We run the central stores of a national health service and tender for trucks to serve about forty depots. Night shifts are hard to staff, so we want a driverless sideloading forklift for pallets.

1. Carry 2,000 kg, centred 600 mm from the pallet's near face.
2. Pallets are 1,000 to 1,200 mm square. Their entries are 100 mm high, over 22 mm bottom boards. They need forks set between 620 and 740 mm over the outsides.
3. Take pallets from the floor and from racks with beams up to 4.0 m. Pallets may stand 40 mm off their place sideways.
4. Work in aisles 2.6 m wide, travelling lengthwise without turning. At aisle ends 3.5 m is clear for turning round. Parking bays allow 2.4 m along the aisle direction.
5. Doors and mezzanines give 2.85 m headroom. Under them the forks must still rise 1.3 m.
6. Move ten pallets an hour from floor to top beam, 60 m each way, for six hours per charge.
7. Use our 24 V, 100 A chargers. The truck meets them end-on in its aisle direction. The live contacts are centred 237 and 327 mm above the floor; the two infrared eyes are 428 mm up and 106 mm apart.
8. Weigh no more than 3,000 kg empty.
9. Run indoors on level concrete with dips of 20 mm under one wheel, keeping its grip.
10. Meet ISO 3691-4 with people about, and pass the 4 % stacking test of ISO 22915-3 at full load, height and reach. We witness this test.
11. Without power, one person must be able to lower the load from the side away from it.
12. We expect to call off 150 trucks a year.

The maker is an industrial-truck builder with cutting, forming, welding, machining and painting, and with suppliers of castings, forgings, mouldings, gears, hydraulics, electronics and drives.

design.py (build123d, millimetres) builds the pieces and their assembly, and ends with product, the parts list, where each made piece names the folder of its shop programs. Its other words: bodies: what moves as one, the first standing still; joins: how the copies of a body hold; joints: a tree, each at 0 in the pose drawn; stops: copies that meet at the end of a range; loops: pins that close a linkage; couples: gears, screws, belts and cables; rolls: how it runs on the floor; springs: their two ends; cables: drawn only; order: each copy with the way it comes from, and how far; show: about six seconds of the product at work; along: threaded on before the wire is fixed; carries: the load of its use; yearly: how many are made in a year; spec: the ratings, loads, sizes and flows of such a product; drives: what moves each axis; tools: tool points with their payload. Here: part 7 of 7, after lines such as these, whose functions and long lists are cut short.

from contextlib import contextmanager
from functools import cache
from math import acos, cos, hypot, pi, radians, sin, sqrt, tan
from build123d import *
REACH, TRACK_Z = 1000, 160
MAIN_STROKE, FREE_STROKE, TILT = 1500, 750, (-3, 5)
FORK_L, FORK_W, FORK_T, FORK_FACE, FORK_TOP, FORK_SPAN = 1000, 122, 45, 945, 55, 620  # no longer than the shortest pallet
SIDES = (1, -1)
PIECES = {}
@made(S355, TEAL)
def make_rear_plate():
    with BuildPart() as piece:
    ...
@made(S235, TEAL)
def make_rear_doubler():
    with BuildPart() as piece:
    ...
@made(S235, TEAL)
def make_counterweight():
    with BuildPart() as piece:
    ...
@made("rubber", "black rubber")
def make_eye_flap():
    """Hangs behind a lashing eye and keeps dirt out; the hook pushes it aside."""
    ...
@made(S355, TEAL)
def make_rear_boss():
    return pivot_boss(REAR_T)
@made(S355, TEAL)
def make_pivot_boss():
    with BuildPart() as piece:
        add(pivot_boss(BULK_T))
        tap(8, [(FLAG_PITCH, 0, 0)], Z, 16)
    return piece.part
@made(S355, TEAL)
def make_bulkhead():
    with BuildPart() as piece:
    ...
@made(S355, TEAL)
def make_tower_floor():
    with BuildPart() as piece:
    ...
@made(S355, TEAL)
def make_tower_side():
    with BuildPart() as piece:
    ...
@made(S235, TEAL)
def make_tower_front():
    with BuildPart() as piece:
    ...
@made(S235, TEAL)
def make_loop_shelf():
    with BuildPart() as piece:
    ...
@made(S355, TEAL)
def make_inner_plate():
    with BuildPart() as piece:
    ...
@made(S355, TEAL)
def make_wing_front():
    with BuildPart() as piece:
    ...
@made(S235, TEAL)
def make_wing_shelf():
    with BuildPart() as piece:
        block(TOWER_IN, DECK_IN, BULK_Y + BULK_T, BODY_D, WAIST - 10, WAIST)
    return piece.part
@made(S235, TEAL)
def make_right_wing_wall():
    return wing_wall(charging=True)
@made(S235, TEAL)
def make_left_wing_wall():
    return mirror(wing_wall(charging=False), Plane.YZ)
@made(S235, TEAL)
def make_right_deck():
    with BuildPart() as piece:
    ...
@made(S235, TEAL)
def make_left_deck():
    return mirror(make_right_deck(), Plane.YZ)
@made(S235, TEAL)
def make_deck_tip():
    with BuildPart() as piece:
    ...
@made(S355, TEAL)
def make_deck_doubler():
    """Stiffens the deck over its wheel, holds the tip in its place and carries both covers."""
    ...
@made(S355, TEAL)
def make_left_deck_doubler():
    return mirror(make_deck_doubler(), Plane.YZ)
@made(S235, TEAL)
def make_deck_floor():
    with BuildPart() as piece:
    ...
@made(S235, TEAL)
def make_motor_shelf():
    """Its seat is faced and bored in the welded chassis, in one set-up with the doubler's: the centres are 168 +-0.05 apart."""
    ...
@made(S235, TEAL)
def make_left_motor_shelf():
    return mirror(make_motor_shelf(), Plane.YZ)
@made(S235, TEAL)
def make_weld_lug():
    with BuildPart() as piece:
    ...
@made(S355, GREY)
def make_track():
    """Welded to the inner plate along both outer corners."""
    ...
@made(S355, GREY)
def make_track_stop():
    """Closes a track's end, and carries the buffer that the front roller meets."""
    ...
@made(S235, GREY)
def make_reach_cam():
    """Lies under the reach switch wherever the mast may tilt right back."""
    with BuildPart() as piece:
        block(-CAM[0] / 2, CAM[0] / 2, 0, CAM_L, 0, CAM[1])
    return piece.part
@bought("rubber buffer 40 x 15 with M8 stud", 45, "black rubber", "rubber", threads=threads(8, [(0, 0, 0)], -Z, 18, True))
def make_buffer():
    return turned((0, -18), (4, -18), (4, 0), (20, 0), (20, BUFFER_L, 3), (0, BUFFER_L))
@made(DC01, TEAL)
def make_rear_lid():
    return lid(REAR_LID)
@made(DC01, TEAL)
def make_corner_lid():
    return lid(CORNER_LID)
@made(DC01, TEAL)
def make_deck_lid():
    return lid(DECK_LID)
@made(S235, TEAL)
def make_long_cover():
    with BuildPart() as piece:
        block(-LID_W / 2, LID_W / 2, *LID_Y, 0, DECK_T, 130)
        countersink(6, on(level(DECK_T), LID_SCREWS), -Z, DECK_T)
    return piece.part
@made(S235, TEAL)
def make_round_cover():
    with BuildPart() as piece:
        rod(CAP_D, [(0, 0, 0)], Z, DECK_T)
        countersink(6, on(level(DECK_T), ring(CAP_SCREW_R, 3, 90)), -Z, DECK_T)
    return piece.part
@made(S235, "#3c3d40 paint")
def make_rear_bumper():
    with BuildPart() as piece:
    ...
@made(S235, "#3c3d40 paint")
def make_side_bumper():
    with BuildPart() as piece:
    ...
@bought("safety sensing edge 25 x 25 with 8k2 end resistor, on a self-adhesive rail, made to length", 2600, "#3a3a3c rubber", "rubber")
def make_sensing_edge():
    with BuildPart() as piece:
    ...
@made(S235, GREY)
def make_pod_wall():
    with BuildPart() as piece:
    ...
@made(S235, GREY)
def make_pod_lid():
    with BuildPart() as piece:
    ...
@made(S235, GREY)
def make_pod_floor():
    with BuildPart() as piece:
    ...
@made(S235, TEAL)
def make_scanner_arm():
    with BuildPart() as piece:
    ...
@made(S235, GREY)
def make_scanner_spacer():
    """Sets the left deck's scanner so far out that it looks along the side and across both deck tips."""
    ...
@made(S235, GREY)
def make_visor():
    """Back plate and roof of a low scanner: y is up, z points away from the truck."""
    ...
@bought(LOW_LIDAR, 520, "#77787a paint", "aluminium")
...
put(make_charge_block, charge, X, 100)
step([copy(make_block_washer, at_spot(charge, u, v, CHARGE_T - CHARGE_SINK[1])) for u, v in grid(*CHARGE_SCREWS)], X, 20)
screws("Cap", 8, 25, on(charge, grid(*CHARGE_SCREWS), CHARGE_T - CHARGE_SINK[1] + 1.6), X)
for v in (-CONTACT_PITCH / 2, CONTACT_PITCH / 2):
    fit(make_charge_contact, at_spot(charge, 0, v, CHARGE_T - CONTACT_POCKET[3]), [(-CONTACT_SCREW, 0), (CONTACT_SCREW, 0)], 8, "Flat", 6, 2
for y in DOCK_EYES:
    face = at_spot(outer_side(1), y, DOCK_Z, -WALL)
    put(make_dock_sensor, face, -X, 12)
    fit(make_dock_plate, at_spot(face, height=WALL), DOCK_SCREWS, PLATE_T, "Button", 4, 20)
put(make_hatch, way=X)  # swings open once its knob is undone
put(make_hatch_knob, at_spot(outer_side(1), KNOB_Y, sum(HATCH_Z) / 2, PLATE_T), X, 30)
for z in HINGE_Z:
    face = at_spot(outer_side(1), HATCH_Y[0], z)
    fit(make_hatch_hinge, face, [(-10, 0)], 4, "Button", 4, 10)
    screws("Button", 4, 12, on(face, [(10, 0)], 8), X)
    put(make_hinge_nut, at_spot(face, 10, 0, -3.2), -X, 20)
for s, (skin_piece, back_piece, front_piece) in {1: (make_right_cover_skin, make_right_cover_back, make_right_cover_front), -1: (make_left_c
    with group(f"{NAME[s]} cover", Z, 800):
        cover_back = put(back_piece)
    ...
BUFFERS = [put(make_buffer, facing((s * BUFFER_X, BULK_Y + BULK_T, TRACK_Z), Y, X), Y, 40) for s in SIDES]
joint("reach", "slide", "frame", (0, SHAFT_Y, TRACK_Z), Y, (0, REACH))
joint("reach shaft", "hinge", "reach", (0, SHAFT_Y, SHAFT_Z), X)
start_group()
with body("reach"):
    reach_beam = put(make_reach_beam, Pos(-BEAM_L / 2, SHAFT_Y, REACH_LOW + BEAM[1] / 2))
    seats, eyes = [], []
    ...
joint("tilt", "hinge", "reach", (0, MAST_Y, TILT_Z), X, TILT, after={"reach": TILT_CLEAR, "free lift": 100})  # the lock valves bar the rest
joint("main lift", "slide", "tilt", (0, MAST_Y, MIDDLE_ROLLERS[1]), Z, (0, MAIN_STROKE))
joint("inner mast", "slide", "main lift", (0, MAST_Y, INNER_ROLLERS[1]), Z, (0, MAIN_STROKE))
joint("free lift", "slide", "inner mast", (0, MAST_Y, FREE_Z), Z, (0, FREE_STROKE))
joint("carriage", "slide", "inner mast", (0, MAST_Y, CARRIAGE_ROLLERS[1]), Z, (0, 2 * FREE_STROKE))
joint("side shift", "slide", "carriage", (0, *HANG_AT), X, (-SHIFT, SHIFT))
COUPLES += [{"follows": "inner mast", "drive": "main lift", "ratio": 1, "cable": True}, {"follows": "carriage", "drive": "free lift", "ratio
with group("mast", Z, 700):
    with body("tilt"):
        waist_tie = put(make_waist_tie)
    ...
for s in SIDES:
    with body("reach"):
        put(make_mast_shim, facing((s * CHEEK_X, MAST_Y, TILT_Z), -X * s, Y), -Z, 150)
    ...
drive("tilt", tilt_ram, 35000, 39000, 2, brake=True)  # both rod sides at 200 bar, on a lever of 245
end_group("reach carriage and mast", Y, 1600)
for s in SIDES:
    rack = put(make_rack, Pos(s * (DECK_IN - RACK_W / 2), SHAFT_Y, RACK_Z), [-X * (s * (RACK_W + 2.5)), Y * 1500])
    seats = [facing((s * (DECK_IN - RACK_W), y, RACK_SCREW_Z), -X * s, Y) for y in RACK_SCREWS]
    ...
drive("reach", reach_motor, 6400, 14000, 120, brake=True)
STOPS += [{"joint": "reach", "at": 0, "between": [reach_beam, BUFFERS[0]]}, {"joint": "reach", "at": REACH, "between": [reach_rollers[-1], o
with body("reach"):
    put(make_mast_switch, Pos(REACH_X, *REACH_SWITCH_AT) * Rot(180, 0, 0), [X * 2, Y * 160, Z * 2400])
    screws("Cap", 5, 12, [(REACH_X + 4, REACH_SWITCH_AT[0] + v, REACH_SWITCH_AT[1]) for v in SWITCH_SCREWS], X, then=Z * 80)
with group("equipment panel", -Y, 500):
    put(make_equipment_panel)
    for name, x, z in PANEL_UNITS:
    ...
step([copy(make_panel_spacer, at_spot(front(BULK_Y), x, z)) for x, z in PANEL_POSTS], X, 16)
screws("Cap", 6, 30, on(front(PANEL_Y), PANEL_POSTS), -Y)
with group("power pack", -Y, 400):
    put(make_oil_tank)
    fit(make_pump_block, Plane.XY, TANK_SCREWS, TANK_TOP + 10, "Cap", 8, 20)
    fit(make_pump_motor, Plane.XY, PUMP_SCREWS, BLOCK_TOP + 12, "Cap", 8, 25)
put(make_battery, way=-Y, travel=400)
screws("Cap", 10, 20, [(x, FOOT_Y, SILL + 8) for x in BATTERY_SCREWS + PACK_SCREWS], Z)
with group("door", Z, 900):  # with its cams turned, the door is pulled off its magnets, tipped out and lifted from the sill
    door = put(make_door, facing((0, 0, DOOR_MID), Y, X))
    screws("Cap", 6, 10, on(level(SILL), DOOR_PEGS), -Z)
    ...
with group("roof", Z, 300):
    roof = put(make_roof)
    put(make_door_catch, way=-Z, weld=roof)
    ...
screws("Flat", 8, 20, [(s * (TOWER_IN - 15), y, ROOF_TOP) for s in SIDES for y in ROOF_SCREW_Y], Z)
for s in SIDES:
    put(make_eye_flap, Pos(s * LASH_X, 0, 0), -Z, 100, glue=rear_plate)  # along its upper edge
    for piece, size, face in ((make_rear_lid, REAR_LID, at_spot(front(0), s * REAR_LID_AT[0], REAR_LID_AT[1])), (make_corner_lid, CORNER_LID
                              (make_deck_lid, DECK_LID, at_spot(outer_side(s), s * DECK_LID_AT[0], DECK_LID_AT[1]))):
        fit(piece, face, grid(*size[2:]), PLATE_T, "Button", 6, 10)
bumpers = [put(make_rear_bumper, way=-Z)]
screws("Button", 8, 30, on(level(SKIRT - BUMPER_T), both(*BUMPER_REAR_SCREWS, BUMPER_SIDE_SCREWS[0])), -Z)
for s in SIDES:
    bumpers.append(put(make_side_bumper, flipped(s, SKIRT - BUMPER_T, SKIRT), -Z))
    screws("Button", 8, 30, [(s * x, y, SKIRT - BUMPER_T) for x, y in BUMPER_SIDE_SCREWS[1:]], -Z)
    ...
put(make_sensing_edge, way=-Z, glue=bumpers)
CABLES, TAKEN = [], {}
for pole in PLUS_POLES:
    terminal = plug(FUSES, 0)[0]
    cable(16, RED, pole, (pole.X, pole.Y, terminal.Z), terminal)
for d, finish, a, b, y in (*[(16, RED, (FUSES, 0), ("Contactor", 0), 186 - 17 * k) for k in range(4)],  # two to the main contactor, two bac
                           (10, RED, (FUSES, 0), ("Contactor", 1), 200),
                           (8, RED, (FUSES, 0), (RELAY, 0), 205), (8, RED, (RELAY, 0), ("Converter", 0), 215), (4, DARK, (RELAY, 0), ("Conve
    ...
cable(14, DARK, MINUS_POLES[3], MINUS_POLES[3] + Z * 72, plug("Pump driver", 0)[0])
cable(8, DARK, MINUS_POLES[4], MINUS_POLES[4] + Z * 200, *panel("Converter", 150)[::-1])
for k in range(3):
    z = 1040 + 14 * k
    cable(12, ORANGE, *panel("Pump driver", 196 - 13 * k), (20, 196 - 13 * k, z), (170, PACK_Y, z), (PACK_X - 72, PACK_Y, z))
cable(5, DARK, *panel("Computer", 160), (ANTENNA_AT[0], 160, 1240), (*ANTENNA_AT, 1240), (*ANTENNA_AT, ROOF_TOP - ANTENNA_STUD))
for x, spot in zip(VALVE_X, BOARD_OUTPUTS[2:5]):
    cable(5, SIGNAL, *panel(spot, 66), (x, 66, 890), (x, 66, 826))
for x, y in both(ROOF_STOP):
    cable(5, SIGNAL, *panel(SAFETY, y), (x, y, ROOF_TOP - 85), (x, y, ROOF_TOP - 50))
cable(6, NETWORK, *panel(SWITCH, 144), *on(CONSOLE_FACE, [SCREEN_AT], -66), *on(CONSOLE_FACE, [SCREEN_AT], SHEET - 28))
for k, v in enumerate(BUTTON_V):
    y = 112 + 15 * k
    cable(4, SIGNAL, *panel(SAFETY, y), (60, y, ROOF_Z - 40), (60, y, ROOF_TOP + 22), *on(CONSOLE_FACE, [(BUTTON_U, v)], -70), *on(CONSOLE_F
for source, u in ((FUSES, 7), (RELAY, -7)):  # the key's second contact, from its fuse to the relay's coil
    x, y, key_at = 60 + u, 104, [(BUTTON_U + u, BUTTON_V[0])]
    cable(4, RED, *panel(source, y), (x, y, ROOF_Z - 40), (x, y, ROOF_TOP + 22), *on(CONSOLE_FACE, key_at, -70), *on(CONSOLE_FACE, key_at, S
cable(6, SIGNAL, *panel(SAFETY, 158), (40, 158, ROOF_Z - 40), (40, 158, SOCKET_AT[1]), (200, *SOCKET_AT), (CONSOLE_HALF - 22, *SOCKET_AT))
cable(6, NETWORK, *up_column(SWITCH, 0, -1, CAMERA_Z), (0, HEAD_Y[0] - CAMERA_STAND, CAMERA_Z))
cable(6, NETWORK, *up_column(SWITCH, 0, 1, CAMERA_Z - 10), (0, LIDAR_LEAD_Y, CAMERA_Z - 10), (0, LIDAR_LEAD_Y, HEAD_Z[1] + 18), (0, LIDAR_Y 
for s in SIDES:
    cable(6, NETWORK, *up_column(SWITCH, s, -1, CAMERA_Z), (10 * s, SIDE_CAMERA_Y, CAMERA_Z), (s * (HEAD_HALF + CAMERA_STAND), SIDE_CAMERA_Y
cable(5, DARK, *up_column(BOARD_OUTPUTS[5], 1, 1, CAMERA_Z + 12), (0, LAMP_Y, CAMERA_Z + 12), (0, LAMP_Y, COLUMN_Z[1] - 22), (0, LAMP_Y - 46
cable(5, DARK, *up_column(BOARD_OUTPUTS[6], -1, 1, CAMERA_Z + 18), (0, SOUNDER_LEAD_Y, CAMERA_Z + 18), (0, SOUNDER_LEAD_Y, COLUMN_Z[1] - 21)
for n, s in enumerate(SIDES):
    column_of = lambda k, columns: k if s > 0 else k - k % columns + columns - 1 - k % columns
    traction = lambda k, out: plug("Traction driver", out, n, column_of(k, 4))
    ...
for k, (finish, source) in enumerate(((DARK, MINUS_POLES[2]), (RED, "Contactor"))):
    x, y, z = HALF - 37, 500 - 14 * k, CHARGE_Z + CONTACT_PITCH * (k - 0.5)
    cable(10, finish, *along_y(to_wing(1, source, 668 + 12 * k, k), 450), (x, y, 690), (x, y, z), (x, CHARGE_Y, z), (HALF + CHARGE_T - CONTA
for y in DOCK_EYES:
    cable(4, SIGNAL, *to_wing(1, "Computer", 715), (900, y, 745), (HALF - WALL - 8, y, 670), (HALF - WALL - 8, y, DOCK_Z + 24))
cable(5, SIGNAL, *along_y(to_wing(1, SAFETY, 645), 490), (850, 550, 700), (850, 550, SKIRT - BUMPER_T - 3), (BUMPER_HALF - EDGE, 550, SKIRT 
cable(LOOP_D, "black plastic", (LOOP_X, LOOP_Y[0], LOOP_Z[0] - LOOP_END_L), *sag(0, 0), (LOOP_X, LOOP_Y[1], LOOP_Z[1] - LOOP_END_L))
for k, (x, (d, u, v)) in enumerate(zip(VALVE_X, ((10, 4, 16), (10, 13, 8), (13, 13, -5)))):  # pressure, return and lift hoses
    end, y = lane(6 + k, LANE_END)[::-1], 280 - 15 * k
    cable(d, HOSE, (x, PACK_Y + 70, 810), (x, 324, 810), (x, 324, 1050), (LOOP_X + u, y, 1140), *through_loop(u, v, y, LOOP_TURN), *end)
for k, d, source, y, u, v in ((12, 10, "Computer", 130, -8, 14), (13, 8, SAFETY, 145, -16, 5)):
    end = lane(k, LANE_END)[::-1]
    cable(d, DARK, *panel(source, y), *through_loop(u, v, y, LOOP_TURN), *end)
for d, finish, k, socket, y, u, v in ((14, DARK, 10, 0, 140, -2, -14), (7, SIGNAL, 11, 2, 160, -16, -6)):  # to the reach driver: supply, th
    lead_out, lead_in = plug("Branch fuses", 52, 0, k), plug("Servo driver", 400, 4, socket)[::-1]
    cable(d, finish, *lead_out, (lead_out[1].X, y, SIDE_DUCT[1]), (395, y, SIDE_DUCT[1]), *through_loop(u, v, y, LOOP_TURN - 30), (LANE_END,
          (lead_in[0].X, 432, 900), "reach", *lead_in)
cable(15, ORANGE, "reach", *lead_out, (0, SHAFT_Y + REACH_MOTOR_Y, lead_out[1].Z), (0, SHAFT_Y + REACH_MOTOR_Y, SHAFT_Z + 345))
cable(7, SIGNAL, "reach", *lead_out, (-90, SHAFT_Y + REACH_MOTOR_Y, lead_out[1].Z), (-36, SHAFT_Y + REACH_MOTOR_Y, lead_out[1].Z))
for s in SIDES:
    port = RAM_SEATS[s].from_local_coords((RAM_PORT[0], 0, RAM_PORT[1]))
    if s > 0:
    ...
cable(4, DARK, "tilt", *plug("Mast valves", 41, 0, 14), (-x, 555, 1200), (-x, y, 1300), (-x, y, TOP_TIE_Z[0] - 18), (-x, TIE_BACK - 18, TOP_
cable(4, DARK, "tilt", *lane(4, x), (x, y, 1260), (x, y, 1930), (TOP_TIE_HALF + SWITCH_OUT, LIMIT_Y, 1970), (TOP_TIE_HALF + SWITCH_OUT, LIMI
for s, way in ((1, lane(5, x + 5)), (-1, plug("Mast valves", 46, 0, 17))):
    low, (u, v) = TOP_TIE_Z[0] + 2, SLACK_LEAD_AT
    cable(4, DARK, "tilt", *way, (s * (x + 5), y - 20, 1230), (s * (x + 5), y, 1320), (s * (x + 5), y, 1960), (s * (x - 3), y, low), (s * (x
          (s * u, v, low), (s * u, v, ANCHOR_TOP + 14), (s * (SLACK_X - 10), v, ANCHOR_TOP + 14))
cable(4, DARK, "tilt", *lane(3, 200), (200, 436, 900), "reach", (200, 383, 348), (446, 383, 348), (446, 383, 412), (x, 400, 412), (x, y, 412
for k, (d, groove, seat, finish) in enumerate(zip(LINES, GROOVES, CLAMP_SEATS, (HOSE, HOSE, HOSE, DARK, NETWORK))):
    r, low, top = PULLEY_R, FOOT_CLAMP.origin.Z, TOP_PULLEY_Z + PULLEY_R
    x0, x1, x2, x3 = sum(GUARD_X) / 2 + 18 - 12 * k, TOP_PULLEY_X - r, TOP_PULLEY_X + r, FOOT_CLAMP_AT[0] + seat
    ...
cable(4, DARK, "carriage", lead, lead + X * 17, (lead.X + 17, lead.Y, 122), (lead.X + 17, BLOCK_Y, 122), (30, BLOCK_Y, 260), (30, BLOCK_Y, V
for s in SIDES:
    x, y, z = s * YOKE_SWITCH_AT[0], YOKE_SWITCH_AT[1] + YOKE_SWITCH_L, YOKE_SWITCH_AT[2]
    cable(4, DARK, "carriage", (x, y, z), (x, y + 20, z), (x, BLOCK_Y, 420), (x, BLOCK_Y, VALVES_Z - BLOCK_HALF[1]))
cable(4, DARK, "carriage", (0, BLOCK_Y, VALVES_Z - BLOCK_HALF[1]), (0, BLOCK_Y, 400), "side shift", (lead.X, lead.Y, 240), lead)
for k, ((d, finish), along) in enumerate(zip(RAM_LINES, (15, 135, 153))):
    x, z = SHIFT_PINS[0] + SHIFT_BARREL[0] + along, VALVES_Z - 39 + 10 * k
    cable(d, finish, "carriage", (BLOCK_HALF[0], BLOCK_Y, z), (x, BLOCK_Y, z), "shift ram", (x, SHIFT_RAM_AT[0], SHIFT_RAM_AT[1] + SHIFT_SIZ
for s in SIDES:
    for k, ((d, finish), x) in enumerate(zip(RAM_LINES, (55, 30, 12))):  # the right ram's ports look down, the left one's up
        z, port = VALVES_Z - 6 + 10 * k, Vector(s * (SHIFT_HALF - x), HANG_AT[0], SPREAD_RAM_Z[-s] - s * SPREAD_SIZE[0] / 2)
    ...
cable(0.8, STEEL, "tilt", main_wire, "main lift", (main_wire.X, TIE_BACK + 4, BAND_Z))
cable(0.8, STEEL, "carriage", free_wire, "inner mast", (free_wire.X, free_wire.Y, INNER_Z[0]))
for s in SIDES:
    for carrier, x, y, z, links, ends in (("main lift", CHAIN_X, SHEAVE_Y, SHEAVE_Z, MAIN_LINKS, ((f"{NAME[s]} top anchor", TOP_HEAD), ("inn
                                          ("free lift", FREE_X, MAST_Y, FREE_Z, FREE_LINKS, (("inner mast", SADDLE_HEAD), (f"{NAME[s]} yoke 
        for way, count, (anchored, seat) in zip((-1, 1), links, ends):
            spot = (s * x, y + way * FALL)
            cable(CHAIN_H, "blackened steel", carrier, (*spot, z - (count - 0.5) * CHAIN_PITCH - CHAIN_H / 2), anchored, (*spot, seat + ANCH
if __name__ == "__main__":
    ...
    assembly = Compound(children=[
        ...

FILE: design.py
        *[at * screw("Cap", 5, 30) for at in PLACES["Cap screw M5x30"]],  # Cap screw M5x30
        *[at * screw("Button", 5, 12) for at in PLACES["Button screw M5x12"]],  # Button screw M5x12
        *[at * screw("Cap", 5, 16) for at in PLACES["Cap screw M5x16"]],  # Cap screw M5x16
        *[at * screw("Button", 8, 16) for at in PLACES["Button screw M8x16"]],  # Button screw M8x16
        *[at * screw("Cap", 8, 16) for at in PLACES["Cap screw M8x16"]],  # Cap screw M8x16
        *[at * screw("Cap", 5, 35) for at in PLACES["Cap screw M5x35"]],  # Cap screw M5x35
        *[at * screw("Cap", 16, 45) for at in PLACES["Cap screw M16x45"]],  # Cap screw M16x45
        *[at * screw("Flat", 8, 20) for at in PLACES["Flat screw M8x20"]],  # Flat screw M8x20
        *[at * screw("Flat", 12, 40) for at in PLACES["Flat screw M12x40"]],  # Flat screw M12x40
        *[at * screw("Cap", 4, 12) for at in PLACES["Cap screw M4x12"]],  # Cap screw M4x12
        *[at * screw("Cap", 10, 35) for at in PLACES["Cap screw M10x35"]],  # Cap screw M10x35
        *[at * screw("Cap", 5, 10) for at in PLACES["Cap screw M5x10"]],  # Cap screw M5x10
        *[at * screw("Button", 8, 45) for at in PLACES["Button screw M8x45"]],  # Button screw M8x45
        *[at * screw("Cap", 3, 14) for at in PLACES["Cap screw M3x14"]],  # Cap screw M3x14
        *[at * screw("Cap", 6, 30) for at in PLACES["Cap screw M6x30"]],  # Cap screw M6x30
        *[at * screw("Cap", 10, 20) for at in PLACES["Cap screw M10x20"]],  # Cap screw M10x20
        *[at * screw("Cap", 6, 10) for at in PLACES["Cap screw M6x10"]],  # Cap screw M6x10
        *[at * screw("Button", 4, 6) for at in PLACES["Button screw M4x6"]],  # Button screw M4x6
        *[at * screw("Button", 6, 12) for at in PLACES["Button screw M6x12"]],  # Button screw M6x12
        *[at * screw("Flat", 3, 6) for at in PLACES["Flat screw M3x6"]],  # Flat screw M3x6
        *[at * screw("Button", 5, 10) for at in PLACES["Button screw M5x10"]],  # Button screw M5x10
        *[at * screw("Cap", 10, 25) for at in PLACES["Cap screw M10x25"]],  # Cap screw M10x25
        *[at * screw("Button", 4, 8) for at in PLACES["Button screw M4x8"]],  # Button screw M4x8
        *[at * screw("Button", 6, 10) for at in PLACES["Button screw M6x10"]],  # Button screw M6x10
        *[at * screw("Button", 8, 30) for at in PLACES["Button screw M8x30"]],  # Button screw M8x30
        *[at * screw("Button", 6, 30) for at in PLACES["Button screw M6x30"]],  # Button screw M6x30
        *[at * screw("Button", 6, 20) for at in PLACES["Button screw M6x20"]],  # Button screw M6x20
        *[at * screw("Cap", 6, 40) for at in PLACES["Cap screw M6x40"]],  # Cap screw M6x40
    ])

product = {
    "name": "Autonomous sideloader, 2000 kg",
    "yearly": 150,
    "pieces": PIECES,
    "bodies": BODIES,
    "joins": JOINS,
    "joints": JOINTS,
    "stops": STOPS,
    "loops": LOOPS,
    "springs": SPRINGS,
    "couples": COUPLES,
    "drives": DRIVES,
    "tools": [{"on": "Right fork-1", "at": [0, FORK_FACE + 600, FORK_TOP], "payload_kg": 2000}],  # the load centre lies between both forks  #
    "rolls": {"along": [1, 0, 0], "wheels": WHEELS},  # with its wheels steered it runs any way, and spins  #
    "cables": CABLES,
    "order": STEPS[0],
    "show": [
        {"move": {"roll": 700}, "seconds": 1.2},
        {"move": {"reach": REACH, "right fork": 80, "left fork": 80}, "seconds": 1.2},
        {"move": {"free lift": FREE_STROKE, "tilt": 3, "side shift": 40}, "seconds": 1.2},
        {"move": {"main lift": MAIN_STROKE}, "seconds": 1.4},
        {"move": {"main lift": 0, "free lift": 200, "tilt": 0, "side shift": 0}, "seconds": 1.4},
        {"move": {"reach": 0, **{f"{NAME[s]} {wheel} steering": 90 for s in SIDES for wheel in ("rear", "deck")}}, "seconds": 1.2},
    ],
    "carries": [{"on": ["Right fork-1", "Left fork-1"], "newtons": 19620}],
    "spec": {"size": [2108, 2067, 2500], "grams": 3000000, "volts": 24, "run_hours": 6},
}
